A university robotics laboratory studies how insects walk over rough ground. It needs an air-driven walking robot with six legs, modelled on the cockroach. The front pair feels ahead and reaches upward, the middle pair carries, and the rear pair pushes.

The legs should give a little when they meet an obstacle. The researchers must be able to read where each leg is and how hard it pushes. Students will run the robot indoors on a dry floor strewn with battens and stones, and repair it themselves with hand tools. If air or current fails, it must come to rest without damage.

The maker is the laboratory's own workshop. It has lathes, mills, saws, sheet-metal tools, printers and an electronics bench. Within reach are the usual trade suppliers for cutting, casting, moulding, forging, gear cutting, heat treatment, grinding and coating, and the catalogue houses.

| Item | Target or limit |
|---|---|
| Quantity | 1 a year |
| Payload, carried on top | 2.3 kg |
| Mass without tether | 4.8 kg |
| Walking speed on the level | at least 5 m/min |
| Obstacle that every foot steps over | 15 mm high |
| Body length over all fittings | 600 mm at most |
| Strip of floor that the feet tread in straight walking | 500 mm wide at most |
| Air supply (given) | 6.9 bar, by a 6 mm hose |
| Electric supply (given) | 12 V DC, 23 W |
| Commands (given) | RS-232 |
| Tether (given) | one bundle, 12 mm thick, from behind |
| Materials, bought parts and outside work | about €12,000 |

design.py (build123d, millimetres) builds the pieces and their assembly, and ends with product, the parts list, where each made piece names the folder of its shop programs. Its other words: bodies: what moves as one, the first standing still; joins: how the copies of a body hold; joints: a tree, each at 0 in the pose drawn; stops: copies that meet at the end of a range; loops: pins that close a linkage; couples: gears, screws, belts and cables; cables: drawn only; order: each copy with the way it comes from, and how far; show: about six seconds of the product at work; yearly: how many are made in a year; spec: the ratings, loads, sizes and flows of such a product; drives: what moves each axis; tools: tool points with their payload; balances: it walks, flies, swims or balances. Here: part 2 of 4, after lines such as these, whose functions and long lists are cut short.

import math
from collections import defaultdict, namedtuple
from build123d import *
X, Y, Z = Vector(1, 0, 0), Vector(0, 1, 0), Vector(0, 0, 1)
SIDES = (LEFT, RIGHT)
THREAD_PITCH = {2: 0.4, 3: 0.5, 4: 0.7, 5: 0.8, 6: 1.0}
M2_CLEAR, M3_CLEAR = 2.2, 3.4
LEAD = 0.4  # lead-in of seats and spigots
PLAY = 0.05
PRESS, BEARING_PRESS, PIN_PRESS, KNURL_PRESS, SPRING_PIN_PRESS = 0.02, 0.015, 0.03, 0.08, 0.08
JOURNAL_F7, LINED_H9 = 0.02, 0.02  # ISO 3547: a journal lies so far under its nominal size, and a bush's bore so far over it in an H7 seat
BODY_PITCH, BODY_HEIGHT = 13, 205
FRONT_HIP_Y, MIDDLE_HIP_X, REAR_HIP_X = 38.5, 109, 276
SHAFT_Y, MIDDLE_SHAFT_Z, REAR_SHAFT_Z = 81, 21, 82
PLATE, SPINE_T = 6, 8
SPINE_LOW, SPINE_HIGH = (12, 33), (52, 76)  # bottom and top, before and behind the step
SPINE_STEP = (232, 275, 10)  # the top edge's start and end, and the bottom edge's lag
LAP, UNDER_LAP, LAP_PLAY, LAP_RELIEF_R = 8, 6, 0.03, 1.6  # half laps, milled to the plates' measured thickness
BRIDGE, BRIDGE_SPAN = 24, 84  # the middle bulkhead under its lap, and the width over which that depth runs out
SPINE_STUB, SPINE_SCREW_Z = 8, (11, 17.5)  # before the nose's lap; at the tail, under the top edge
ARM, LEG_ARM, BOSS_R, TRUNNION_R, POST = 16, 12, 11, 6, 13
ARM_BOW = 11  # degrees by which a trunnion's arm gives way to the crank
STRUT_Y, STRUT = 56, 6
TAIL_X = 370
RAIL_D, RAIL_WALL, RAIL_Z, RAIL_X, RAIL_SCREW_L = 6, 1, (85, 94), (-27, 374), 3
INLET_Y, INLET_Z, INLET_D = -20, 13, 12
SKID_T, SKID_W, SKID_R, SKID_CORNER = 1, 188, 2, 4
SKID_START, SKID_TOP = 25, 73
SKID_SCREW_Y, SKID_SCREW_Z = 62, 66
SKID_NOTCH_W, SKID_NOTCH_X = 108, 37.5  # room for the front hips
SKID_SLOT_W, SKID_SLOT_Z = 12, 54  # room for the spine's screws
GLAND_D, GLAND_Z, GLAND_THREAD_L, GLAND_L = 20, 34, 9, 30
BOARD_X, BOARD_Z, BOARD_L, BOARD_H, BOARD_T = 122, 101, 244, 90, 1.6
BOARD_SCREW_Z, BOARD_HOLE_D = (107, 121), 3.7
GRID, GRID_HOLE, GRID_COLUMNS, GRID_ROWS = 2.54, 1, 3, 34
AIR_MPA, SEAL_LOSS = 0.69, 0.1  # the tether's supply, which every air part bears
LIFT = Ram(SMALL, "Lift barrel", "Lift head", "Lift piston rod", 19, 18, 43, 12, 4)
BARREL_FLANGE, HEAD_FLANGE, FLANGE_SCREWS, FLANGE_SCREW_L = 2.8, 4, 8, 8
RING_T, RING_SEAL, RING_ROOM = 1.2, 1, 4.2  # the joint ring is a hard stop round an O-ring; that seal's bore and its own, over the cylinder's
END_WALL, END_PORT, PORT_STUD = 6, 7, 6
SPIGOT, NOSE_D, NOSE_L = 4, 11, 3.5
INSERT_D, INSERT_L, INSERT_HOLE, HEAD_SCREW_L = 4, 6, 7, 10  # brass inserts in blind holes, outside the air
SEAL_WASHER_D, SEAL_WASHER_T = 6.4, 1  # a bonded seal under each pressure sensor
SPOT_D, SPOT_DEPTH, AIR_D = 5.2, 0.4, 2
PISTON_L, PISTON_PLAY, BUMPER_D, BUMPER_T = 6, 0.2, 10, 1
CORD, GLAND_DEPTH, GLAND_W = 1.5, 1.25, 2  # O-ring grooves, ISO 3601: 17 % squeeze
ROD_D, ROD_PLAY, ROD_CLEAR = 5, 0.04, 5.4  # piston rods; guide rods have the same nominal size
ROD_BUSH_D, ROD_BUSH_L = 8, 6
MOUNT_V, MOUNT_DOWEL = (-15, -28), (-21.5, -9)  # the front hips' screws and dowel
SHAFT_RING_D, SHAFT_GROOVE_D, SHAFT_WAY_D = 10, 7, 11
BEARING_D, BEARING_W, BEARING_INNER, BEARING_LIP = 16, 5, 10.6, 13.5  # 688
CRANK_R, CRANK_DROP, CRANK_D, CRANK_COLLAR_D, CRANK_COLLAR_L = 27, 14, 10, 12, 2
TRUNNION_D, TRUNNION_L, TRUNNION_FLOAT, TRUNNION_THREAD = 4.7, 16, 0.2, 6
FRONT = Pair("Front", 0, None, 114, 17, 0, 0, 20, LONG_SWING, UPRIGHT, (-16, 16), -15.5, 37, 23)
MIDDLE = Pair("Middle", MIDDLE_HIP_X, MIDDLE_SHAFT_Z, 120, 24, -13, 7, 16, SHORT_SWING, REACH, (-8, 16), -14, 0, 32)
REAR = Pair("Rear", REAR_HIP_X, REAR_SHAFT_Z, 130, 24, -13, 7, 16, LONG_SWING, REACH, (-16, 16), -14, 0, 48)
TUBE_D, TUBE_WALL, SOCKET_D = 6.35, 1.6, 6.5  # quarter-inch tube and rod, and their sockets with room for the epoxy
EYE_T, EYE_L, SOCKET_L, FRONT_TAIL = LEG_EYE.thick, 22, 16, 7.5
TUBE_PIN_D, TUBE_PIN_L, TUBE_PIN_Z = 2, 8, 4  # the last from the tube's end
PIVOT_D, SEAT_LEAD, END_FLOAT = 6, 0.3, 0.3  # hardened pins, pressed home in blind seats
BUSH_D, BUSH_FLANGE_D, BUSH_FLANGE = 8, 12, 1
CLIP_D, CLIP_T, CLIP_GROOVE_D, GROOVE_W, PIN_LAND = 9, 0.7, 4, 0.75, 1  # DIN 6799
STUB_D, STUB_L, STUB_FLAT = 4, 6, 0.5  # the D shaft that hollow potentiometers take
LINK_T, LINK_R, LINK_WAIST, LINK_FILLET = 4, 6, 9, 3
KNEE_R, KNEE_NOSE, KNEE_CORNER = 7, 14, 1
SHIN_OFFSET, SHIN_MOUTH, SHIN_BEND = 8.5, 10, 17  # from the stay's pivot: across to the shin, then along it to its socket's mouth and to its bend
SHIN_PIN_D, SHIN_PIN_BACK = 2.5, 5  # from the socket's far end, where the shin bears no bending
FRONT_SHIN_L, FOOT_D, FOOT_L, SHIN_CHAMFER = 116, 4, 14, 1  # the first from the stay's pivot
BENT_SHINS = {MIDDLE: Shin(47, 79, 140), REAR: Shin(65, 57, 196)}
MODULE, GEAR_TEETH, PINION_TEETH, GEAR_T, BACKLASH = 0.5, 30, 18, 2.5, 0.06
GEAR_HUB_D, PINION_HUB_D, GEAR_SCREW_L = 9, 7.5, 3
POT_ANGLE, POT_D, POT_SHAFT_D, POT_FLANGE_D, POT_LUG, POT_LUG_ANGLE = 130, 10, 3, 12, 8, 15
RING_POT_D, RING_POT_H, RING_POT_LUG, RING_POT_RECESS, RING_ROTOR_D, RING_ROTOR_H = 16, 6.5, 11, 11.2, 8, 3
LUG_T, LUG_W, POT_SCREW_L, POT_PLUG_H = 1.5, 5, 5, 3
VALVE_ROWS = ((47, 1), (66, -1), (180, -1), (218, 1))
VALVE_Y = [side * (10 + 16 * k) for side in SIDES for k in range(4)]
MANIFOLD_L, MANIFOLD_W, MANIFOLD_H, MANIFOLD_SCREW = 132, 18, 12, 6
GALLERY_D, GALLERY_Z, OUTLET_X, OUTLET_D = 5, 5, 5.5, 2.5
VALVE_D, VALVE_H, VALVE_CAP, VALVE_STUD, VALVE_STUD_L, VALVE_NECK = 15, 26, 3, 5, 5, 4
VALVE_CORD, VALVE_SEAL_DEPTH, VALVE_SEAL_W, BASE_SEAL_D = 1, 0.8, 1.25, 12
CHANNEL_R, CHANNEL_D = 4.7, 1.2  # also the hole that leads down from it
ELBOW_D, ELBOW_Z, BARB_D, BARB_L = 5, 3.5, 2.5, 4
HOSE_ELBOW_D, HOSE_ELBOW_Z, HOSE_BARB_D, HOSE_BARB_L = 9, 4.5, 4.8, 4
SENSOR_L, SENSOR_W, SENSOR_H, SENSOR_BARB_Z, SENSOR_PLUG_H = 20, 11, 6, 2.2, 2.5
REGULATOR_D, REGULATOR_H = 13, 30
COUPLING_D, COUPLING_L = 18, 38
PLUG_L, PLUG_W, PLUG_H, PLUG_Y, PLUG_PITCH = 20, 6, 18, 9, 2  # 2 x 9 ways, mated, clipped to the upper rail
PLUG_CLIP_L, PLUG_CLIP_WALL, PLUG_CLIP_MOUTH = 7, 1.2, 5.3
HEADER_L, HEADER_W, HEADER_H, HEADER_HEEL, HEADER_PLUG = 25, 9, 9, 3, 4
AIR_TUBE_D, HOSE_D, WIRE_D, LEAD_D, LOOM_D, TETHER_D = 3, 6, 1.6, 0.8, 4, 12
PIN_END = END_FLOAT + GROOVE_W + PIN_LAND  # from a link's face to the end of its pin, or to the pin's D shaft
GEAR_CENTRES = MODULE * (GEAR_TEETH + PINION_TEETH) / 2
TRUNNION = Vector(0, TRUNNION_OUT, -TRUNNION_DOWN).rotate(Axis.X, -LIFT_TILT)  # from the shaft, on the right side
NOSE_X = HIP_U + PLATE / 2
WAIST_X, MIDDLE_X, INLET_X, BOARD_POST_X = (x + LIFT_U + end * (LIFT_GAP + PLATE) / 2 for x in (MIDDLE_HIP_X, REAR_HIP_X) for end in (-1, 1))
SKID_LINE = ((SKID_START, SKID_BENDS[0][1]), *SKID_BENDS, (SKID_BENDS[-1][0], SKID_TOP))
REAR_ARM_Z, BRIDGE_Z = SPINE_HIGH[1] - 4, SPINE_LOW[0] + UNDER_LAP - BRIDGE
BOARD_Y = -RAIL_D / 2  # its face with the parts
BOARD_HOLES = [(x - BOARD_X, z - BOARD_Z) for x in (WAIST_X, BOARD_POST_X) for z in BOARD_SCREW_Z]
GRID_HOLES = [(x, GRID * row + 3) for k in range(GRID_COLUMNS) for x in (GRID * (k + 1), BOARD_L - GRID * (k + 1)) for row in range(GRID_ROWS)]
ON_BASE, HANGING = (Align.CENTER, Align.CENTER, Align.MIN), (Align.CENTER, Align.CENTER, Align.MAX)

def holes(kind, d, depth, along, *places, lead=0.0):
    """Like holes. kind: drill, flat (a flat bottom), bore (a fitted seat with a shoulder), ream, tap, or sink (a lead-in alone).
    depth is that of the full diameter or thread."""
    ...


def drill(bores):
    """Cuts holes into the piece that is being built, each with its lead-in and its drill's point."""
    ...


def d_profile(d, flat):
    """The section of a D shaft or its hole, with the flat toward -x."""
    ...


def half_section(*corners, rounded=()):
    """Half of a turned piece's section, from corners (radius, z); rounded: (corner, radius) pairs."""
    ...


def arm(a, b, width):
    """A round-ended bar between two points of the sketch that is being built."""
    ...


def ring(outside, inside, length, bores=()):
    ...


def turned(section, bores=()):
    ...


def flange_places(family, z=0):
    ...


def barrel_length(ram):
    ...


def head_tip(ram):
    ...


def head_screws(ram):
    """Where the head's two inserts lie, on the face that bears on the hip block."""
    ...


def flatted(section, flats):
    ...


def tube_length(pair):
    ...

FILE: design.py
def tube_holes(pair):
    return holes("drill", TUBE_PIN_D, TUBE_D + 0.5, -Y, *[(0, TUBE_D / 2, z) for z in (TUBE_PIN_Z, tube_length(pair) - TUBE_PIN_Z)])


def thigh_tube(pair):
    return ring(TUBE_D, TUBE_D - 2 * TUBE_WALL, tube_length(pair), tube_holes(pair))


def make_front_thigh_tube():
    return thigh_tube(FRONT)


def make_middle_thigh_tube():
    return thigh_tube(MIDDLE)


def make_rear_thigh_tube():
    return thigh_tube(REAR)


def link_holes(pair):
    return holes("ream", BUSH_D, LINK_T + 0.5, -Z, (0, 0, LINK_T), (pair.side, 0, LINK_T), lead=0.3)


def link(pair):
    """Its waist passes the thigh's potentiometer. The bushes go in from the countersunk face, which lies toward the eyes."""
    with BuildPart() as part:
        with BuildSketch() as outline:
            arm((0, 0), (pair.side, 0), LINK_WAIST)
            with Locations((0, 0), (pair.side, 0)):
                Circle(LINK_R)
            fillet([v for v in outline.vertices() if abs(abs(v.Y) - LINK_WAIST / 2) < 0.01], LINK_FILLET)
        extrude(amount=LINK_T)
        drill(link_holes(pair))
    return part.part


def make_front_link():
    return link(FRONT)


def make_link():
    return link(MIDDLE)


def knee_centres(pair):
    """The thigh's pivot and the potentiometer. The stay's pivot is the origin, and the shin leaves along +x."""
    return [Vector(distance, 0).rotate(Axis.Z, angle - pair.shin_turn) for distance, angle in ((pair.side, 180), (GEAR_CENTRES, POT_ANGLE))]


def knee_lug(pair):
    """From the potentiometer's axis to the screw in its lug."""
    return Vector(POT_LUG, 0).rotate(Axis.Z, POT_LUG_ANGLE - pair.shin_turn)


def knee_back(pair):
    """The face at which the shin comes out again."""
    return knee_centres(pair)[0].X - KNEE_R


def knee_holes(pair):
    """The lug's thread goes right through, because left and right knees have their gears on opposite faces."""
    (thigh, pot), face = knee_centres(pair), Z * EYE_T / 2
    seats = ((BUSH_D, Vector()), (BUSH_D, thigh), (POT_D + PLAY, pot))
    return [*[bore for d, at in seats for bore in (*holes("ream", d, EYE_T + 0.5, -Z, at + face, lead=0.3), *holes("sink", d, 0.3, Z, at - face, lead=0.3))],
            *holes("tap", 2, EYE_T + 0.8, -Z, pot + knee_lug(pair) + face),
            *holes("drill", SOCKET_D, SHIN_MOUTH - knee_back(pair) + 0.5, -X, (SHIN_MOUTH, -SHIN_OFFSET, 0), lead=0.3),
            *holes("drill", SHIN_PIN_D, EYE_T + 0.5, -Z, Vector(knee_back(pair) + SHIN_PIN_BACK, -SHIN_OFFSET) + face)]


def knee_block(pair):
    """The shin passes right through it, beside the pivots."""
    (thigh, pot), edge = knee_centres(pair), -SHIN_OFFSET - EYE_T / 2
    with BuildPart() as part:
        with BuildSketch() as outline:
            Polygon(thigh, (thigh.X, edge), (KNEE_NOSE, edge), (KNEE_NOSE, 0), pot, align=None)
            offset(amount=KNEE_R)
            split(bisect_by=Plane.YZ.offset(SHIN_MOUTH), keep=Keep.BOTTOM)
            split(bisect_by=Plane.XZ.offset(-edge), keep=Keep.BOTTOM)
            fillet([v for v in outline.vertices() if v.X > SHIN_MOUTH - 0.01 or v.Y < edge + 0.01], KNEE_CORNER)
        extrude(amount=EYE_T / 2, both=True)
        drill(knee_holes(pair))
    return part.part


def make_front_knee_block():
    return knee_block(FRONT)


def make_knee_block():
    return knee_block(MIDDLE)


def shin_holes(pair):
    """A shin's top end is its z = 0. The pin lies parallel to the knee's pivots, in the plane of the bend."""
    return holes("drill", SHIN_PIN_D, TUBE_D + 0.5, X, (-TUBE_D / 2, 0, pair.shin_tail + knee_back(pair) + SHIN_PIN_BACK))


FRONT_FOOT_Z = FRONT.shin_tail + FRONT_SHIN_L
FRONT_SHIN_SECTION = half_section((0, 0), (TUBE_D / 2 - LEAD, 0), (TUBE_D / 2, LEAD), (TUBE_D / 2, FRONT_FOOT_Z - FOOT_L), (FOOT_D / 2, FRONT_FOOT_Z),
                                  (0, FRONT_FOOT_Z), rounded=[((FOOT_D / 2, FRONT_FOOT_Z), 1.5)])


def make_front_shin():
    return turned(FRONT_SHIN_SECTION, shin_holes(FRONT))


def shin_path(pair):
    """It leaves its socket along +z and bends toward +x."""
    shin = BENT_SHINS[pair]
    with BuildLine(Plane.XZ) as path:
        stub = Line((0, 0), (0, pair.shin_tail + SHIN_BEND))
        bow = JernArc(stub @ 1, (0, 1), shin.radius, -shin.angle)
        PolarLine(bow @ 1, shin.length, 90 - shin.angle)
    return path.line


def foot_place(pair):
    """The middle of the foot, in its shin's own coordinates."""
    if pair is FRONT:
        return Z * FRONT_FOOT_Z
    radius, angle, length = BENT_SHINS[pair]
    return Vector(radius, 0, pair.shin_tail + SHIN_BEND) + Vector(-radius, 0, length).rotate(Axis.Y, angle)


def bent_shin(pair):
    with BuildPart() as part:
        with BuildSketch():
            Circle(TUBE_D / 2)
        sweep(path=shin_path(pair))
        chamfer([edge for face in part.faces().filter_by(GeomType.PLANE) for edge in face.edges()], SHIN_CHAMFER)
        drill(shin_holes(pair))
    return part.part


def make_middle_shin():
    return bent_shin(MIDDLE)


def make_rear_shin():
    return bent_shin(REAR)


def gear_holes(hub):
    """For the set screw, which bears on the flat of a D shaft."""
    return holes("tap", 2, hub / 2 - 0.5, X, (-hub / 2, 0, (GEAR_T + STUB_L) / 2))


def spur_gear(teeth, bore, hub):
    """Involute teeth of 20 degrees, the first on +x."""
    pitch = MODULE * teeth / 2
    base, root, tip = pitch * math.cos(math.radians(20)), pitch - 1.25 * MODULE, pitch + MODULE
    involute = lambda r: math.sqrt(max((r / base) ** 2 - 1, 0)) - math.acos(min(base / r, 1))
    half = lambda r: (math.pi * MODULE / 2 - BACKLASH) / (2 * pitch) + involute(pitch) - involute(r)
    flank = [(r, half(r)) for r in (root, pitch - MODULE / 2, pitch, pitch + MODULE / 2, tip)]
    tooth = [(r, -a) for r, a in flank] + flank[::-1]
    with BuildPart() as part:
        with BuildSketch():
            Polygon(*[Vector(r, 0).rotate(Axis.Z, math.degrees(a) + k * 360 / teeth) for k in range(teeth) for r, a in tooth], align=None)
        extrude(amount=GEAR_T)
        Cylinder(hub / 2, STUB_L, align=ON_BASE)
        Hole(bore / 2)
        drill(gear_holes(hub))
    return part.part


def make_knee_gear():
    return spur_gear(GEAR_TEETH, STUB_D + PLAY, GEAR_HUB_D)


def make_knee_pinion():
    return spur_gear(PINION_TEETH, POT_SHAFT_D + PLAY, PINION_HUB_D)


# ---------------------------------------------------------------- frame
# A bulkhead lies in its own xy plane, which is the body's yz; its +z points to the tail.
def seats(z, face):
    """The two bearing seats, open toward that face."""
    places = [(side * SHAFT_Y, z, face * PLATE / 2) for side in SIDES]
    return [*holes("bore", BEARING_D - BEARING_PRESS, BEARING_W, Z * -face, *places, lead=0.3), *holes("flat", BEARING_LIP, PLATE, Z * -face, *places)]


def lift_pot_lug(pair, side):
    """From a lift shaft along the bulkhead's arm, as (y, z)."""
    return Vector(-side * SHAFT_Y, (MIDDLE_SHAFT_Z if pair is MIDDLE else REAR_ARM_Z) - pair.shaft_z).normalized() * RING_POT_LUG


def lift_pot_threads(pair):
    return plate_holes("tap", 2, [tuple(Vector(side * SHAFT_Y, pair.shaft_z) + lift_pot_lug(pair, side))[:2] for side in SIDES])


def shaft_ways(z):
    """A lift shaft is drawn out through the bulkhead behind it."""
    return plate_holes("drill", SHAFT_WAY_D, [(side * SHAFT_Y, z) for side in SIDES])


def plate_holes(kind, d, places, face=1):
    depth = PLATE + (2 * THREAD_PITCH[d] if kind == "tap" else 0.5)
    return holes(kind, d, depth, Z * -face, *[(y, z, face * PLATE / 2) for y, z in places])


def trunnions(z):
    return [(side * (SHAFT_Y + TRUNNION.Y), z + TRUNNION.Z) for side in SIDES]


def lap_thread(top):
    return holes("tap", 3, 6, Y, (0, top - LAP, 0))


def board_threads():
    return holes("tap", 3, 7, X, *[(BOARD_Y, z, 0) for z in BOARD_SCREW_Z])


def rail_holes():
    return plate_holes("drill", RAIL_D + 0.4, [(0, z) for z in RAIL_Z])


def rail_seats(face):
    """The end bulkheads hold the rails, by a set screw each."""
    return [*plate_holes("drill", RAIL_D + 0.1, [(0, z) for z in RAIL_Z], face), *holes("tap", 3, POST / 2 - 1, X, *[(-POST / 2, z, 0) for z in RAIL_Z])]


def trunnion_holes(z):
    return plate_holes("tap", TRUNNION_THREAD, trunnions(z))


NOSE_BULKHEAD_HOLES = [
    *seats(MIDDLE_SHAFT_Z, -1), *rail_seats(-1), *lap_thread(SPINE_LOW[1]),
    *plate_holes("drill", M3_CLEAR, [(side * FRONT_HIP_Y, -v) for side in SIDES for v in MOUNT_V], -1),
    *plate_holes("ream", ROD_D - PRESS, [(side * (FRONT_HIP_Y + MOUNT_DOWEL[1]), -MOUNT_DOWEL[0]) for side in SIDES], -1),
    *holes("tap", 3, 8, Y, *[(side * SKID_SCREW_Y, MIDDLE_SHAFT_Z - BOSS_R, 0) for side in SIDES])]
WAIST_BULKHEAD_HOLES = [*seats(MIDDLE_SHAFT_Z, 1), *seats(REAR_SHAFT_Z, -1), *lift_pot_threads(MIDDLE), *rail_holes(), *trunnion_holes(MIDDLE_SHAFT_Z),
                        *lap_thread(SPINE_LOW[1]), *board_threads()]
MIDDLE_BULKHEAD_HOLES = [*shaft_ways(MIDDLE_SHAFT_Z), *trunnion_holes(MIDDLE_SHAFT_Z), *holes("drill", M3_CLEAR, BRIDGE + 0.5, Y, (0, BRIDGE_Z, 0))]
INLET_BULKHEAD_HOLES = [*seats(REAR_SHAFT_Z, 1), *lift_pot_threads(REAR), *rail_holes(), *trunnion_holes(REAR_SHAFT_Z),
                        *plate_holes("drill", INLET_D + 0.2, [(INLET_Y, INLET_Z)]), *lap_thread(SPINE_HIGH[1])]
BOARD_BULKHEAD_HOLES = [*shaft_ways(REAR_SHAFT_Z), *rail_holes(), *trunnion_holes(REAR_SHAFT_Z), *lap_thread(SPINE_HIGH[1]), *board_threads()]
TAIL_BULKHEAD_HOLES = [*rail_seats(-1), *plate_holes("drill", M3_CLEAR, [(0, SPINE_HIGH[1] - z) for z in SPINE_SCREW_Z], -1),
                       *holes("tap", 3, PLATE + 1, Z, *[(side * SKID_SCREW_Y, SKID_SCREW_Z, -PLATE / 2) for side in SIDES])]


def yoke(z, centre_z, lift=True, width=ARM, boss=BOSS_R):
    """Two arms from the spine to the bosses of a pair of lift shafts, and on down to the lift cylinders' trunnions."""
    for side, trunnion in zip(SIDES, trunnions(z)):
        shaft = Vector(side * SHAFT_Y, z)
        arm((0, centre_z), shaft, width)
        with Locations(shaft):
            Circle(boss)
        if lift:
            bow = shaft + (Vector(trunnion) - shaft).normalized().rotate(Axis.Z, -side * ARM_BOW) * CRANK_R
            arm(shaft, bow, 2 * TRUNNION_R)
            arm(bow, trunnion, 2 * TRUNNION_R)


def saddle(bottom, top):
    """The block that straddles the spine."""
    with Locations((0, bottom)):
        RectangleRounded(3 * SPINE_T, top - bottom, 2, align=(Align.CENTER, Align.MIN))


# A half lap's slot: its middle, its floor, the way that it opens, its depth, and the plate that it takes
Lap = namedtuple("Lap", "x floor way depth plate")
LOW_LAP, HIGH_LAP = (Lap(0, top - LAP, -1, top - LAP - bottom, SPINE_T) for bottom, top in (SPINE_LOW, SPINE_HIGH))
MIDDLE_LAP = Lap(0, SPINE_LOW[0] + UNDER_LAP, 1, SPINE_LOW[1] - SPINE_LOW[0] - UNDER_LAP, SPINE_T)


def lap_slot(lap):
    """It runs out past the plate's edge, and has a relief for the cutter on each side of its floor."""
    width, length = lap.plate + LAP_PLAY, lap.depth + 6
    with BuildSketch(mode=Mode.PRIVATE) as slot:
        with Locations((lap.x, lap.floor + lap.way * length / 2)):
            Rectangle(width, length)
        with Locations((lap.x, lap.floor + lap.way * LAP_RELIEF_R)):
            SlotCenterToCenter(width, 2 * LAP_RELIEF_R)
    return slot.sketch


def board_post():
    with Locations((BOARD_Y, RAIL_Z[1])):
        Rectangle(POST / 2 - BOARD_Y, BOARD_SCREW_Z[1] + 5 - RAIL_Z[1], align=Align.MIN)


def make_nose_bulkhead():
    with BuildPart() as part:
        with BuildSketch():
            arm((-SHAFT_Y, MIDDLE_SHAFT_Z), (SHAFT_Y, MIDDLE_SHAFT_Z), 2 * BOSS_R)
            arm((0, SPINE_LOW[1]), (0, RAIL_Z[1]), POST)
            saddle(SPINE_LOW[0], SPINE_LOW[1] + LAP)
            add(lap_slot(LOW_LAP), mode=Mode.SUBTRACT)
        extrude(amount=PLATE / 2, both=True)
        drill(NOSE_BULKHEAD_HOLES)
    return part.part


def make_waist_bulkhead():
    with BuildPart() as part:
        with BuildSketch():
            yoke(MIDDLE_SHAFT_Z, MIDDLE_SHAFT_Z)
            yoke(REAR_SHAFT_Z, REAR_SHAFT_Z, lift=False, width=LEG_ARM)
            for side in SIDES:
                arm((side * STRUT_Y, MIDDLE_SHAFT_Z), (side * STRUT_Y, REAR_SHAFT_Z), STRUT)
            arm((0, SPINE_LOW[1]), (0, RAIL_Z[1]), POST)
            saddle(SPINE_LOW[0], SPINE_LOW[1] + LAP)
            board_post()
            add(lap_slot(LOW_LAP), mode=Mode.SUBTRACT)
        extrude(amount=PLATE / 2, both=True)
        drill(WAIST_BULKHEAD_HOLES)
    return part.part


def make_middle_bulkhead():
    """It laps the spine from below, because a manifold stands on top of it. When the lift cylinders push, the bridge alone bears their 14 N m."""
    with BuildPart() as part:
        with BuildSketch():
            yoke(MIDDLE_SHAFT_Z, MIDDLE_SHAFT_Z, boss=BOSS_R - 1)
            saddle(SPINE_LOW[0], SPINE_LOW[1] - 1)
            under = MIDDLE_SHAFT_Z - ARM / 2
            Polygon((-BRIDGE_SPAN / 2, under), (-SPINE_T, BRIDGE_Z), (SPINE_T, BRIDGE_Z), (BRIDGE_SPAN / 2, under), align=None)
            add(lap_slot(MIDDLE_LAP), mode=Mode.SUBTRACT)
        extrude(amount=PLATE / 2, both=True)
        drill(MIDDLE_BULKHEAD_HOLES)
    return part.part


def rear_yoke():
    yoke(REAR_SHAFT_Z, REAR_ARM_Z)
    saddle(SPINE_HIGH[0], SPINE_HIGH[1] + 4)
    arm((0, SPINE_HIGH[1]), (0, RAIL_Z[1]), POST)


def make_inlet_bulkhead():
    with BuildPart() as part:
        with BuildSketch():
            rear_yoke()
            arm((INLET_Y, REAR_ARM_Z), (INLET_Y, INLET_Z), LEG_ARM - 2)
            with Locations((INLET_Y, INLET_Z)):
                Circle(BOSS_R)
            add(lap_slot(HIGH_LAP), mode=Mode.SUBTRACT)
        extrude(amount=PLATE / 2, both=True)
        drill(INLET_BULKHEAD_HOLES)
    return part.part


def make_board_bulkhead():
    with BuildPart() as part:
        with BuildSketch():
            rear_yoke()
            board_post()
            add(lap_slot(HIGH_LAP), mode=Mode.SUBTRACT)
        extrude(amount=PLATE / 2, both=True)
        drill(BOARD_BULKHEAD_HOLES)
    return part.part


def make_tail_bulkhead():
    with BuildPart() as part:
        with BuildSketch():
            arm((-SKID_SCREW_Y, SKID_SCREW_Z), (SKID_SCREW_Y, SKID_SCREW_Z), LEG_ARM)
            arm((0, SPINE_HIGH[0] + POST / 2), (0, RAIL_Z[1]), POST)
        extrude(amount=PLATE / 2, both=True)
        drill(TAIL_BULKHEAD_HOLES)
    return part.part


# The spine lies in its own xy plane, which is the body's xz.
SPINE_X = (NOSE_X - PLATE / 2 - SPINE_STUB, TAIL_X - PLATE / 2)
SPINE_LAPS = {x: Lap(x, lap.floor, -lap.way, LAP if lap.way < 0 else UNDER_LAP, PLATE)
              for x, lap in ((NOSE_X, LOW_LAP), (WAIST_X, LOW_LAP), (MIDDLE_X, MIDDLE_LAP), (INLET_X, HIGH_LAP), (BOARD_POST_X, HIGH_LAP))}
SPINE_WINDOWS, SPINE_WINDOW_W = ((86, 130),), 9
SPINE_HOLES = [
    *holes("tap", 3, 7, -X, *[(SPINE_X[1], SPINE_HIGH[1] - z, 0) for z in SPINE_SCREW_Z]),
    *[bore for x, lap in ((NOSE_X, LOW_LAP), (WAIST_X, LOW_LAP), (INLET_X, HIGH_LAP), (BOARD_POST_X, HIGH_LAP))
      for bore in holes("drill", M3_CLEAR, lap.depth + 0.5, Y, (x, lap.floor - lap.depth, 0))],
    *holes("tap", 3, MIDDLE_LAP.depth + 1, -Y, (MIDDLE_X, SPINE_LOW[1], 0)),
    *holes("tap", 3, 7, -Y, *[(x + side * MANIFOLD_SCREW, SPINE_LOW[1], 0) for x, _ in VALVE_ROWS
                              for side in SIDES if x + side * MANIFOLD_SCREW != MIDDLE_X])]


def make_spine():
    (front, rear), (start, stop, lag) = SPINE_X, SPINE_STEP
    with BuildPart() as part:
        with BuildSketch() as outline:
            Polygon((front, SPINE_LOW[0]), (start + lag, SPINE_LOW[0]), (stop + lag, SPINE_HIGH[0]), (rear, SPINE_HIGH[0]),
                    (rear, SPINE_HIGH[1]), (stop, SPINE_HIGH[1]), (start, SPINE_LOW[1]), (front, SPINE_LOW[1]), align=None)
            fillet([v for v in outline.vertices() if front < v.X - 1 < rear - 2], 10)
            add([lap_slot(lap) for lap in SPINE_LAPS.values()], mode=Mode.SUBTRACT)
            for a, b in SPINE_WINDOWS:
                with Locations(((a + b) / 2, sum(SPINE_LOW) / 2)):
                    SlotCenterToCenter(b - a, SPINE_WINDOW_W, mode=Mode.SUBTRACT)
        extrude(amount=SPINE_T / 2, both=True)
        drill(SPINE_HOLES)
    return part.part


def make_rail():
    return ring(RAIL_D, RAIL_D - 2 * RAIL_WALL, RAIL_X[1] - RAIL_X[0])


def make_skid():
    """In the body's frame. Two ears go under the nose bulkhead, the tail end behind the tail bulkhead."""
    with BuildPart() as part:
        with BuildSketch(Plane.XZ):
            with BuildLine():
                FilletPolyline(*SKID_LINE, radius=SKID_R + SKID_T / 2)
            trace(line_width=SKID_T)
        extrude(amount=SKID_W / 2, both=True)
        across = [edge for edge in part.edges() if abs(edge.length - SKID_T) < 0.01]
        fillet([edge for edge in across if edge.center().X < SKID_START + 0.01 or edge.center().Z > SKID_TOP - 0.01], SKID_CORNER)
        with BuildSketch(Plane.XY.offset(SKID_LINE[0][1])):
            with Locations((SKID_NOTCH_X, 0)):
                RectangleRounded(SKID_NOTCH_X, SKID_NOTCH_W, 1, align=(Align.MAX, Align.CENTER))
            with Locations(*[(NOSE_X, side * SKID_SCREW_Y) for side in SIDES]):
                Circle(M3_CLEAR / 2)
        extrude(amount=SKID_T, both=True, mode=Mode.SUBTRACT)
        with BuildSketch(Plane.YZ.offset(SKID_LINE[-1][0])):
            with Locations((0, SKID_SLOT_Z)):
                RectangleRounded(SKID_SLOT_W, SKID_TOP, 3, align=(Align.CENTER, Align.MIN))
            with Locations(*[(side * SKID_SCREW_Y, SKID_SCREW_Z) for side in SIDES]):
                Circle(M3_CLEAR / 2)
            with Locations((0, GLAND_Z)):
                Circle(GLAND_D / 2 + 0.1)
        extrude(amount=SKID_T, both=True, mode=Mode.SUBTRACT)
    return part.part


BASE_SEAL_R = (BASE_SEAL_D + VALVE_CORD) / 2
MANIFOLD_HOLES = [
    *[bore for side in SIDES for kind, d, depth in (("drill", GALLERY_D, MANIFOLD_L / 2 + 1), ("tap", 6, 6.6))
      for bore in holes(kind, d, depth, Y * -side, (0, side * MANIFOLD_L / 2, GALLERY_Z))],
    *holes("tap", VALVE_STUD, VALVE_STUD_L + 1.2, -Z, *[(0, y, MANIFOLD_H) for y in VALVE_Y]),
    *holes("flat", VALVE_STUD + 2 * VALVE_CORD, VALVE_SEAL_DEPTH, -Z, *[(0, y, MANIFOLD_H) for y in VALVE_Y]),
    *holes("drill", CHANNEL_D, 4, -Z, *[(CHANNEL_R, y, MANIFOLD_H) for y in VALVE_Y]),
    *holes("drill", OUTLET_D, MANIFOLD_H - 3, Z, *[(OUTLET_X, y, 0) for y in VALVE_Y]),
    *holes("tap", 3, 4.5, Z, *[(OUTLET_X, y, 0) for y in VALVE_Y]),
    *holes("drill", M3_CLEAR, MANIFOLD_H + 0.3, -Z, *[(side * MANIFOLD_SCREW, 0, MANIFOLD_H) for side in SIDES])]


def make_manifold():
    """The gallery feeds each valve through its stud; the valve's outlet goes down beside it, between the seats of two O-rings."""
    with BuildPart() as part:
        Box(MANIFOLD_W, MANIFOLD_L, MANIFOLD_H, align=ON_BASE)
        with BuildSketch(Plane.XY.offset(MANIFOLD_H)):
            with Locations(*[(0, y) for y in VALVE_Y]):
                Circle(BASE_SEAL_R + VALVE_SEAL_W / 2)
                Circle(BASE_SEAL_R - VALVE_SEAL_W / 2, mode=Mode.SUBTRACT)
        extrude(amount=-VALVE_SEAL_DEPTH, mode=Mode.SUBTRACT)
        drill(MANIFOLD_HOLES)
    return part.part


def make_control_board():
    """x runs from the tail to the nose, y up."""
    with BuildPart() as part:
        with BuildSketch():
            Rectangle(BOARD_L, BOARD_H, align=Align.MIN)
            with Locations(*[(BOARD_L - x, y) for x, y in BOARD_HOLES]):
                Circle(BOARD_HOLE_D / 2, mode=Mode.SUBTRACT)
            with Locations(*GRID_HOLES):
                Circle(GRID_HOLE / 2, mode=Mode.SUBTRACT)
        extrude(amount=BOARD_T)
    return part.part


# ---------------------------------------------------------------- bought pieces
def hex_socket(across, top, depth):
    add(Solid.extrude(Face(Wire.make_polygon([Vector(across / math.sqrt(3), 0, top).rotate(Axis.Z, 60 * k) for k in range(6)])), Z * -depth),
        mode=Mode.SUBTRACT)


def cap_screw(d, length):
    head, key = {2: (3.8, 1.5), 3: (5.5, 2.5)}[d]
    with BuildPart() as part:
        Cylinder(head / 2, d, align=ON_BASE)
        Cylinder(d / 2, length, align=HANGING)
        hex_socket(key, d, d / 2)
    return part.part


def set_screw(d, length):
    with BuildPart() as part:
        Cylinder(d / 2, length, align=HANGING)
        hex_socket(0.9 if d == 2 else d / 2, 0, length / 3)
    return part.part


def button_screw(length):
    with BuildPart() as part:
        revolve(half_section((0, -length), (1.5, -length), (1.5, 0), (2.85, 0), (2.85, 0.3), (2.4, 1), (1.3, 1.65), (0, 1.65)), Axis.Z)
        hex_socket(2, 1.65, 1)
    return part.part


def make_insert():
    return turned(half_section((1.5, 0), (INSERT_D / 2, 0), (INSERT_D / 2, -INSERT_L), (1.5, -INSERT_L)))


def open_ring(outside, groove, mouth):
    """An E-clip or crescent ring, open toward +x."""
    # Its fingers are left off
    with BuildPart() as part:
        with BuildSketch():
            Circle(outside / 2)
            Circle(groove / 2, mode=Mode.SUBTRACT)
            Polygon((0, mouth / 2), (0, -mouth / 2), (groove / 2, -mouth / 2), (outside / 2, -0.6 * groove), (outside / 2, 0.6 * groove),
                    (groove / 2, mouth / 2), align=None, mode=Mode.SUBTRACT)
        extrude(amount=CLIP_T)
    return part.part


def flanged_bush(length):
    """The flange's outer face is z = 0. Like the plain ones, it is drawn as it sits in its seat."""
    bore, seat = (PIVOT_D + LINED_H9) / 2, (BUSH_D + PIN_PRESS) / 2
    return turned(half_section((bore + 0.3, 0), (BUSH_FLANGE_D / 2, 0), (BUSH_FLANGE_D / 2, BUSH_FLANGE), (seat, BUSH_FLANGE), (seat, length - 0.3),
                               (seat - 0.2, length), (bore, length), (bore, 0.3)))


def dowel(d, length):
    return turned(half_section((0, 0), (0.4 * d, 0), (d / 2, d / 10), (d / 2, length - d / 10), (0.4 * d, length), (0, length)))


def spring_pin(d, length):
    # Free, it is 0.3 larger than its hole; it is drawn nearly closed and without its slot
    return ring(d + SPRING_PIN_PRESS, 0.6 * d, length)


def o_ring(bore, cord=CORD):
    with BuildPart() as part:
        Torus((bore + cord) / 2, cord / 2)
    return part.part


def barbs(d, axis_z, barb_d, barb_l, tee):
    """A barb along +x from a body of that diameter, or one each way, on the piece that is being built. Gives its passage."""
    reach = d / 2 + barb_l
    with BuildSketch(Plane.YZ, mode=Mode.PRIVATE) as section:
        Circle(barb_d / 2)
    add(Solid.extrude(Plane.YZ.offset(-reach * tee) * Pos(0, axis_z) * section.sketch_local.face(), X * reach * (1 + tee)))
    return holes("flat", 0.6 * barb_d, 2 * reach if tee else reach + barb_d / 2, -X, (reach, 0, axis_z))


def elbow(thread, stud, d, axis_z, barb_d, barb_l, run=False):
    """It seats at z = 0, and its barb points along +x. A run tee has a second barb, in line with its stud."""
    top = axis_z + d / 2 + barb_l
    with BuildPart() as part:
        Cylinder(thread / 2, stud, align=HANGING)
        Cylinder(d / 2, axis_z + d / 2, align=ON_BASE)
        if run:
            Cylinder(barb_d / 2, top, align=ON_BASE)
        drill([*barbs(d, axis_z, barb_d, barb_l, False), *holes("flat", 0.7 * barb_d, stud + (top if run else axis_z), Z, (0, 0, -stud))])
    return part.part


def make_regulator():
    """It seats at z = 0 like an elbow. The supply passes from barb to barb, and the bonnet stands along +y."""
    # Its valve and spring are left undrawn
    with BuildPart() as part:
        Cylinder(3, 4, align=HANGING)
        Cylinder(REGULATOR_D / 2, REGULATOR_D + 1, align=ON_BASE)
        with BuildSketch(Plane.XZ):
            with Locations((0, (REGULATOR_D + 1) / 2)):
                Circle((REGULATOR_D - 1) / 2)
        extrude(amount=-REGULATOR_H)
        drill([*barbs(REGULATOR_D, HOSE_ELBOW_Z, HOSE_BARB_D, HOSE_BARB_L, True), *holes("flat", 0.7 * HOSE_BARB_D, 4 + HOSE_ELBOW_Z, Z, (0, 0, -4))])
    return part.part


def make_end_regulator():
    """It seats at z = 0 like an elbow, with its inlet barb along +x, and its bonnet in line with its stud."""
    # Its valve and spring are left undrawn
    with BuildPart() as part:
        Cylinder(3, 4, align=HANGING)
        Cylinder(REGULATOR_D / 2, REGULATOR_D, align=ON_BASE)
        Cylinder((REGULATOR_D - 1) / 2, REGULATOR_H, align=ON_BASE)
        drill([*barbs(REGULATOR_D, HOSE_ELBOW_Z, HOSE_BARB_D, HOSE_BARB_L, False), *holes("flat", 0.7 * HOSE_BARB_D, 4 + HOSE_ELBOW_Z, Z, (0, 0, -4))])
    return part.part


def make_barb():
    with BuildPart() as part:
        with BuildSketch():
            RegularPolygon(2.25, 6, major_radius=False)
        extrude(amount=2)
        Cylinder(1.5, 3, align=HANGING)
        Cylinder(BARB_D / 2, 2 + BARB_L, align=ON_BASE)
        Hole(0.7)
    return part.part


def make_valve():
    """It seats at z = 0. The supply comes up its stud, and the outlet is the ring channel in its base."""
    # Its seats and plunger are left undrawn
    r, stud, neck, inner, outer = VALVE_D / 2, VALVE_STUD / 2, VALVE_NECK / 2, CHANNEL_R - CHANNEL_D / 2, CHANNEL_R + CHANNEL_D / 2
    return turned(half_section((0, 0), (1, 0), (1, -VALVE_STUD_L), (stud, -VALVE_STUD_L), (stud, -VALVE_CORD), (neck, -VALVE_CORD), (neck, 0),
                               (inner, 0), (inner, CHANNEL_D), (outer, CHANNEL_D), (outer, 0), (r, 0), (r, 4), (r - 0.7, 4), (r - 0.7, 5), (r, 5),
                               (r, VALVE_H), (4, VALVE_H), (4, VALVE_H + VALVE_CAP), (0, VALVE_H + VALVE_CAP), rounded=[((r, VALVE_H), 1.5)]))

def make_pressure_sensor():
    """A differential chip on a little board, which reaches along +x to its plug. One side of the chip opens into the stud, the other into the barb."""
    with BuildPart() as part:
        Cylinder(1.5, PORT_STUD + SEAL_WASHER_T, align=HANGING)
        Box(8, 8, SENSOR_H - 1.5, align=ON_BASE)
        with Locations((SENSOR_L / 2 - 4, 0, SENSOR_H)):
            Box(SENSOR_L, SENSOR_W, 1.5, align=HANGING)
        with Locations((1.5, 0, SENSOR_H)):
            with GridLocations(2.54, 7.62, 4, 2):
                Cylinder(0.6, 1.2, align=ON_BASE)
        with Locations((SENSOR_L - 6.5, 0, SENSOR_H)):
            Box(5, 6, SENSOR_PLUG_H, align=ON_BASE)
        with BuildSketch(Plane.YZ):
            with Locations((0, SENSOR_BARB_Z)):
                Circle(BARB_D / 2)
        extrude(amount=4 + BARB_L)
    return part.part


def make_coupling():
    """The bulkhead's face is z = 0: a knurled sleeve and a barb before it, the thread and the tether's barb behind it."""
    r, end = COUPLING_D / 2, COUPLING_L
    sleeve = [(x, z + dz) for z in (10, 18, 26) for x, dz in ((r - 1.5, 0), (r, 0), (r, 6), (r - 1.5, 6))]
    barb, stud = HOSE_BARB_D / 2, INLET_D / 2
    return turned(half_section((1.5, -18), (barb, -18), (barb, -12), (stud, -12), (stud, 0), (r - 0.5, 0), (r - 0.5, 7), (r - 1.5, 7), *sleeve,
                               (r - 1.5, end - 3), (4, end), (barb, end), (barb, end + 6), (1.5, end + 6)))


def lock_nut(d, across, height):
    with BuildPart() as part:
        with BuildSketch():
            RegularPolygon(across / 2, 6, major_radius=False)
            Circle(d / 2, mode=Mode.SUBTRACT)
        extrude(amount=height)
    return part.part


def make_gland():
    bore, r = TETHER_D / 2, GLAND_D / 2
    with BuildPart() as part:
        revolve(half_section((bore, -GLAND_THREAD_L), (r, -GLAND_THREAD_L), (r, 0), (r - 0.5, 0), (r - 0.5, 7), (r + 3, 7), (r + 3, GLAND_L - 7),
                             (r - 0.5, GLAND_L), (bore, GLAND_L)), Axis.Z)
        with BuildSketch():
            RegularPolygon(r + 2, 6, major_radius=False)
            Circle(bore, mode=Mode.SUBTRACT)
        extrude(amount=4.5)
    return part.part


def make_rail_plug():
    """The upper rail runs along z. The clip snaps over it from +x; the leads enter the socket at one end in y, and the loom leaves the plug at the other."""
    # Socket and plug are drawn mated, as one piece with their clip
    with BuildPart() as part:
        with BuildSketch():
            Circle(RAIL_D / 2 + PLUG_CLIP_WALL)
            Rectangle(PLUG_Y, PLUG_CLIP_MOUTH, align=(Align.MIN, Align.CENTER))
            Circle((RAIL_D - 0.06) / 2, mode=Mode.SUBTRACT)
            Rectangle(RAIL_D, PLUG_CLIP_MOUTH, align=(Align.MAX, Align.CENTER), mode=Mode.SUBTRACT)
        extrude(amount=PLUG_CLIP_L / 2, both=True)
        with Locations((PLUG_Y, 0, 0)):
            Box(PLUG_W, PLUG_H * 2 / 3, PLUG_L)
            Box(PLUG_W - 1, PLUG_H, PLUG_L - 1)
    return part.part


def header(key):
    """Right-angled: its plug goes in at the card's top edge, toward +y, and so can't bend the card. A rib lets only a plug of its own kind enter."""
    # The bent pins, the shroud and the plug that pulls out of it are one block
    with BuildPart() as part:
        Box(7 * GRID, 2 * HEADER_HEEL, HEADER_H - 3, align=ON_BASE)
        with Locations((0, -HEADER_HEEL - HEADER_W / 2)):
            Box(HEADER_L, HEADER_W, HEADER_H, align=ON_BASE)
        with Locations((0, -HEADER_HEEL - HEADER_W - HEADER_PLUG / 2, HEADER_H / 2)):
            Box(HEADER_L - 3, HEADER_PLUG, HEADER_H - 3)
            with Locations((key, 0, (HEADER_H - 2) / 2)):
                Box(3, HEADER_PLUG, 1)
    return part.part


def pot_lug(reach, z):
    """A potentiometer's lug along +x, on the piece that is being built."""
    with BuildSketch(mode=Mode.PRIVATE) as lug:
        arm((0, 0), (reach, 0), LUG_W)
        with Locations((reach, 0)):
            Circle(M2_CLEAR / 2, mode=Mode.SUBTRACT)
    add(Solid.extrude(Pos(0, 0, z) * lug.sketch.face(), Z * LUG_T))


def make_knee_pot():
    """The case, round the wiper on its shaft. Its flange and lug lie on the knee block, and its plug is in its back."""
    with BuildPart() as part:
        Cylinder(POT_D / 2, EYE_T, align=ON_BASE)
        with Locations((0, 0, EYE_T)):
            Cylinder(POT_FLANGE_D / 2, LUG_T, align=ON_BASE)
        pot_lug(POT_LUG, EYE_T)
        with Locations((0, 0, 3)):
            Cylinder((POT_SHAFT_D + PLAY) / 2, EYE_T, align=ON_BASE, mode=Mode.SUBTRACT)
            Cylinder(POT_D / 2 - 1, 2.1, mode=Mode.SUBTRACT)
    return part.part


def make_knee_pot_shaft():
    shaft, wiper, flat = POT_SHAFT_D / 2, POT_D / 2 - 1.5, EYE_T + PIN_END
    return flatted(half_section((0, 2), (wiper, 2), (wiper, 4), (shaft, 4), (shaft, flat + STUB_L), (0, flat + STUB_L)),
                   [(shaft - STUB_FLAT, flat, flat + STUB_L)])


def make_ring_pot():
    """It stands on its rim over the pin's clip, centred by its rotor and screwed by its lug. Its plug is on top."""
    with BuildPart() as part:
        Cylinder(RING_POT_D / 2, RING_POT_H, align=ON_BASE)
        pot_lug(RING_POT_LUG, 0)
        with Locations((-RING_POT_D / 2 + 2.5, 0, RING_POT_H)):
            Box(3, 6, POT_PLUG_H, align=ON_BASE)
        Hole(STUB_D / 2 + 0.5)
        Cylinder(RING_POT_RECESS / 2, PIN_END + 0.2, align=ON_BASE, mode=Mode.SUBTRACT)
        with Locations((0, 0, RING_POT_H - 0.6)):
            Cylinder((RING_ROTOR_D + 0.1) / 2, RING_ROTOR_H + 0.1, align=HANGING, mode=Mode.SUBTRACT)
    return part.part


def make_ring_pot_rotor():
    with BuildPart() as part:
        with BuildSketch(Plane.XY.offset(RING_POT_H - 0.65)):
            Circle(RING_ROTOR_D / 2)
            add(d_profile(STUB_D + PLAY, STUB_FLAT), mode=Mode.SUBTRACT)
        extrude(amount=-RING_ROTOR_H)
    return part.part


# ---------------------------------------------------------------- assembly
BODY = Pos(0, 0, BODY_HEIGHT) * Rot(0, BODY_PITCH, 0)
copies, bodies = defaultdict(list), defaultdict(list, frame=[])
joins, joints, stops, loops, couples, drives, loads, cables, order = [], [], [], [], [], [], [], [], []
Port = namedtuple("Port", "body at out barb", defaults=[0])  # where a tube or wire ends; a tube is pushed over the barb
ports = {}


def place(point):
    """A point of the body's frame, as it stands."""
    return (BODY * Pos(point)).position


def way(direction):
    return Vector(direction).normalized().rotate(Axis.Y, BODY_PITCH)


def put(piece, body, at, z, x=None):
    """Places a copy in the body's frame and gives its name."""
    copies[piece].append(BODY * Plane(at, x_dir=x, z_dir=z).location)
    bodies[body].append(name := f"{piece}-{len(copies[piece])}")
    return name


def step(names, direction=None, travel=20):
    names = [names] if isinstance(names, str) else names
    return {"put": names, "from": way(direction), "travel": travel} if direction else {"put": names}


def group(name, steps, direction=None, travel=20):
    return [{"group": name, "steps": steps}, step("@" + name, direction, travel)]


def joint(name, kind, on, moves, at, axis, **more):
    joints.append({"name": name, "type": kind, "on": on, "moves": moves, "at": place(at), "axis": way(axis), **more})


def loop(a, b, at, axis):
    loops.append({"between": [a, b], "at": place(at), "axis": way(axis)})


def by_way(name, *moves):
    """A step with several straight moves, from the piece's place outward."""
    return {"put": [name], "path": [way(move) * move.length for move in moves]}


def screw(length, body, at, z):
    # The frame's screws and all set screws go in with medium threadlocker
    return put(f"Screw M3x{length}", body, at, z)


def pressed(piece, seat, body, at, z, x=None):
    joins.append([name := put(piece, body, at, z, x), seat, "press"])
    return name


def clip(pin, kind, body, mouth, out, side):
    """The E-clip on a pin whose seat has its mouth there. It goes on from that side."""
    name = put("Pin clip", body, mouth + out * (kind.grip + END_FLOAT + (GROOVE_W - CLIP_T) / 2), out, -side)
    joins.append([name, pin, "snap"])
    return step(name, side, CLIP_D)


def ring_pot(name, body, rotor_body, at, z, lug, flat):
    """The D shaft turns the rotor, and a screw in the lug holds the case."""
    ports[name] = Port(body, at + z * (RING_POT_H + POT_PLUG_H / 2) - lug * (RING_POT_D / 2 - 1), -lug)
    return [step([put("Ring pot", body, at, z, lug), put("Ring pot rotor", rotor_body, at, z, -flat)], z, STUB_L + 3),
            step(put("Pot screw", body, at + lug * RING_POT_LUG + z * LUG_T, z), z, POT_SCREW_L + 2)]


def cylinder(name, ram, fixed, moving, face, axis, port, barb, sensor_way, end_barb, drawn_in):
    """One cylinder, its head's joint face at face, its barrel along axis, and its piston drawn_in from the head.
    Gives the steps that build its head and those for the rest, its barrel and piston, and its stops at the head and at the barrel's end."""
    family, on_head = ram.family, Plane(face, x_dir=port, z_dir=axis).from_local_coords
    tip, piston_at = face + axis * head_tip(ram), face + axis * (SPIGOT + BUMPER_T + drawn_in)
    end = face + axis * (RING_T + barrel_length(ram))
    head = put(ram.head, fixed, face, axis, port)
    first = [step(head), step(put("Rod seal", fixed, tip + axis * (ROD_BUSH_L + GLAND_W / 2), axis), -axis),
             step(pressed("Rod bush", head, fixed, tip, axis), -axis)]
    if ram is not LIFT:
        first.append(step([pressed("Insert", head, fixed, on_head(p), -axis) for p in head_screws(ram)], -axis))
    rod, piston = put(ram.rod, moving, piston_at, -axis), put(f"{family.name} piston", moving, piston_at, axis)
    piston_seal = put(f"{family.name} piston seal", moving, piston_at + axis * PISTON_L / 2, axis)
    bumpers = [put("Bumper", moving, piston_at, -axis), put("Bumper", moving, piston_at + axis * PISTON_L, axis)]
    barrel = put(ram.barrel, fixed, face + axis * RING_T, axis, sensor_way)
    # Anaerobic sealant locks both of the rod's threads, and shuts the way through the piston
    joins.extend([bumper, piston, "glue"] for bumper in bumpers)
    loads.append({"in": barrel, "bar": 10 * AIR_MPA})
    sensor, inlet = end + sensor_way * END_PORT + axis * SEAL_WASHER_T, end - sensor_way * END_PORT
    tee, barb_reach = on_head((family.outside / 2 - SPOT_DEPTH, 0, -ram.port_z)), ELBOW_D / 2 + BARB_L
    ports.update({f"{name} push": Port(fixed, inlet + axis * ELBOW_Z + end_barb * barb_reach, end_barb, BARB_L),
                  f"{name} pull": Port(fixed, tee + port * ELBOW_Z + barb * barb_reach, barb, BARB_L),
                  f"{name} tee": Port(fixed, tee + port * (ELBOW_Z + barb_reach), port, BARB_L),
                  f"{name} sensor": Port(fixed, sensor + axis * SENSOR_BARB_Z + sensor_way * (4 + BARB_L), sensor_way, BARB_L),
                  f"{name} pressure": Port(fixed, sensor + axis * (SENSOR_H + SENSOR_PLUG_H / 2) + sensor_way * (SENSOR_L - 4), sensor_way)})
    rest = [*group(f"{name} piston", [step(rod), step(bumpers[0], axis), step(piston, axis), step(bumpers[1], axis),
                                      {"put": [piston_seal], "in_place": "opened"}], axis, ram.rod_l + 15),
            step(put(f"{family.name} joint seal", fixed, face + axis * RING_T / 2, axis), axis, 50),
            step(put(f"{family.name} joint ring", fixed, face, axis, port), axis, 50), step(barrel, axis, 50),
            step([put("Flange screw", fixed, on_head(p), axis) for p in flange_places(family, RING_T + BARREL_FLANGE)], axis, 50),
            step(put("Bonded seal", fixed, sensor, -axis), axis, 8), step(put("Pressure sensor", fixed, sensor, axis, sensor_way), axis, 8),
            step(put("Elbow", fixed, inlet, axis, end_barb), axis, 8), step(put("Tee", fixed, tee, port, barb), port, 8)]
    return first, rest, [barrel, piston], ([bumpers[0], head], [bumpers[1], barrel])


def stroke(name, ram, mpa, speed, on, moves, at, axis, drawn_in, by, ends, **more):
    """The piston's slide, positive as its rod comes out, and its drive: rated as it pulls against its seals' friction, at its peak as it pushes."""
    travel, area = [drawn_in - ram.stroke, drawn_in], math.pi * ram.family.bore**2 / 4
    joint(name, "slide", on, moves, at, -axis, range=travel, **more)
    stops.extend({"joint": name, "at": limit, "between": between} for limit, between in zip(travel[::-1], ends))
    drives.append({"joint": name, "by": by, "rated": round((area - math.pi * ROD_D**2 / 4) * mpa * (1 - SEAL_LOSS)), "peak": round(area * mpa),
                   "speed": speed, "brake": False})
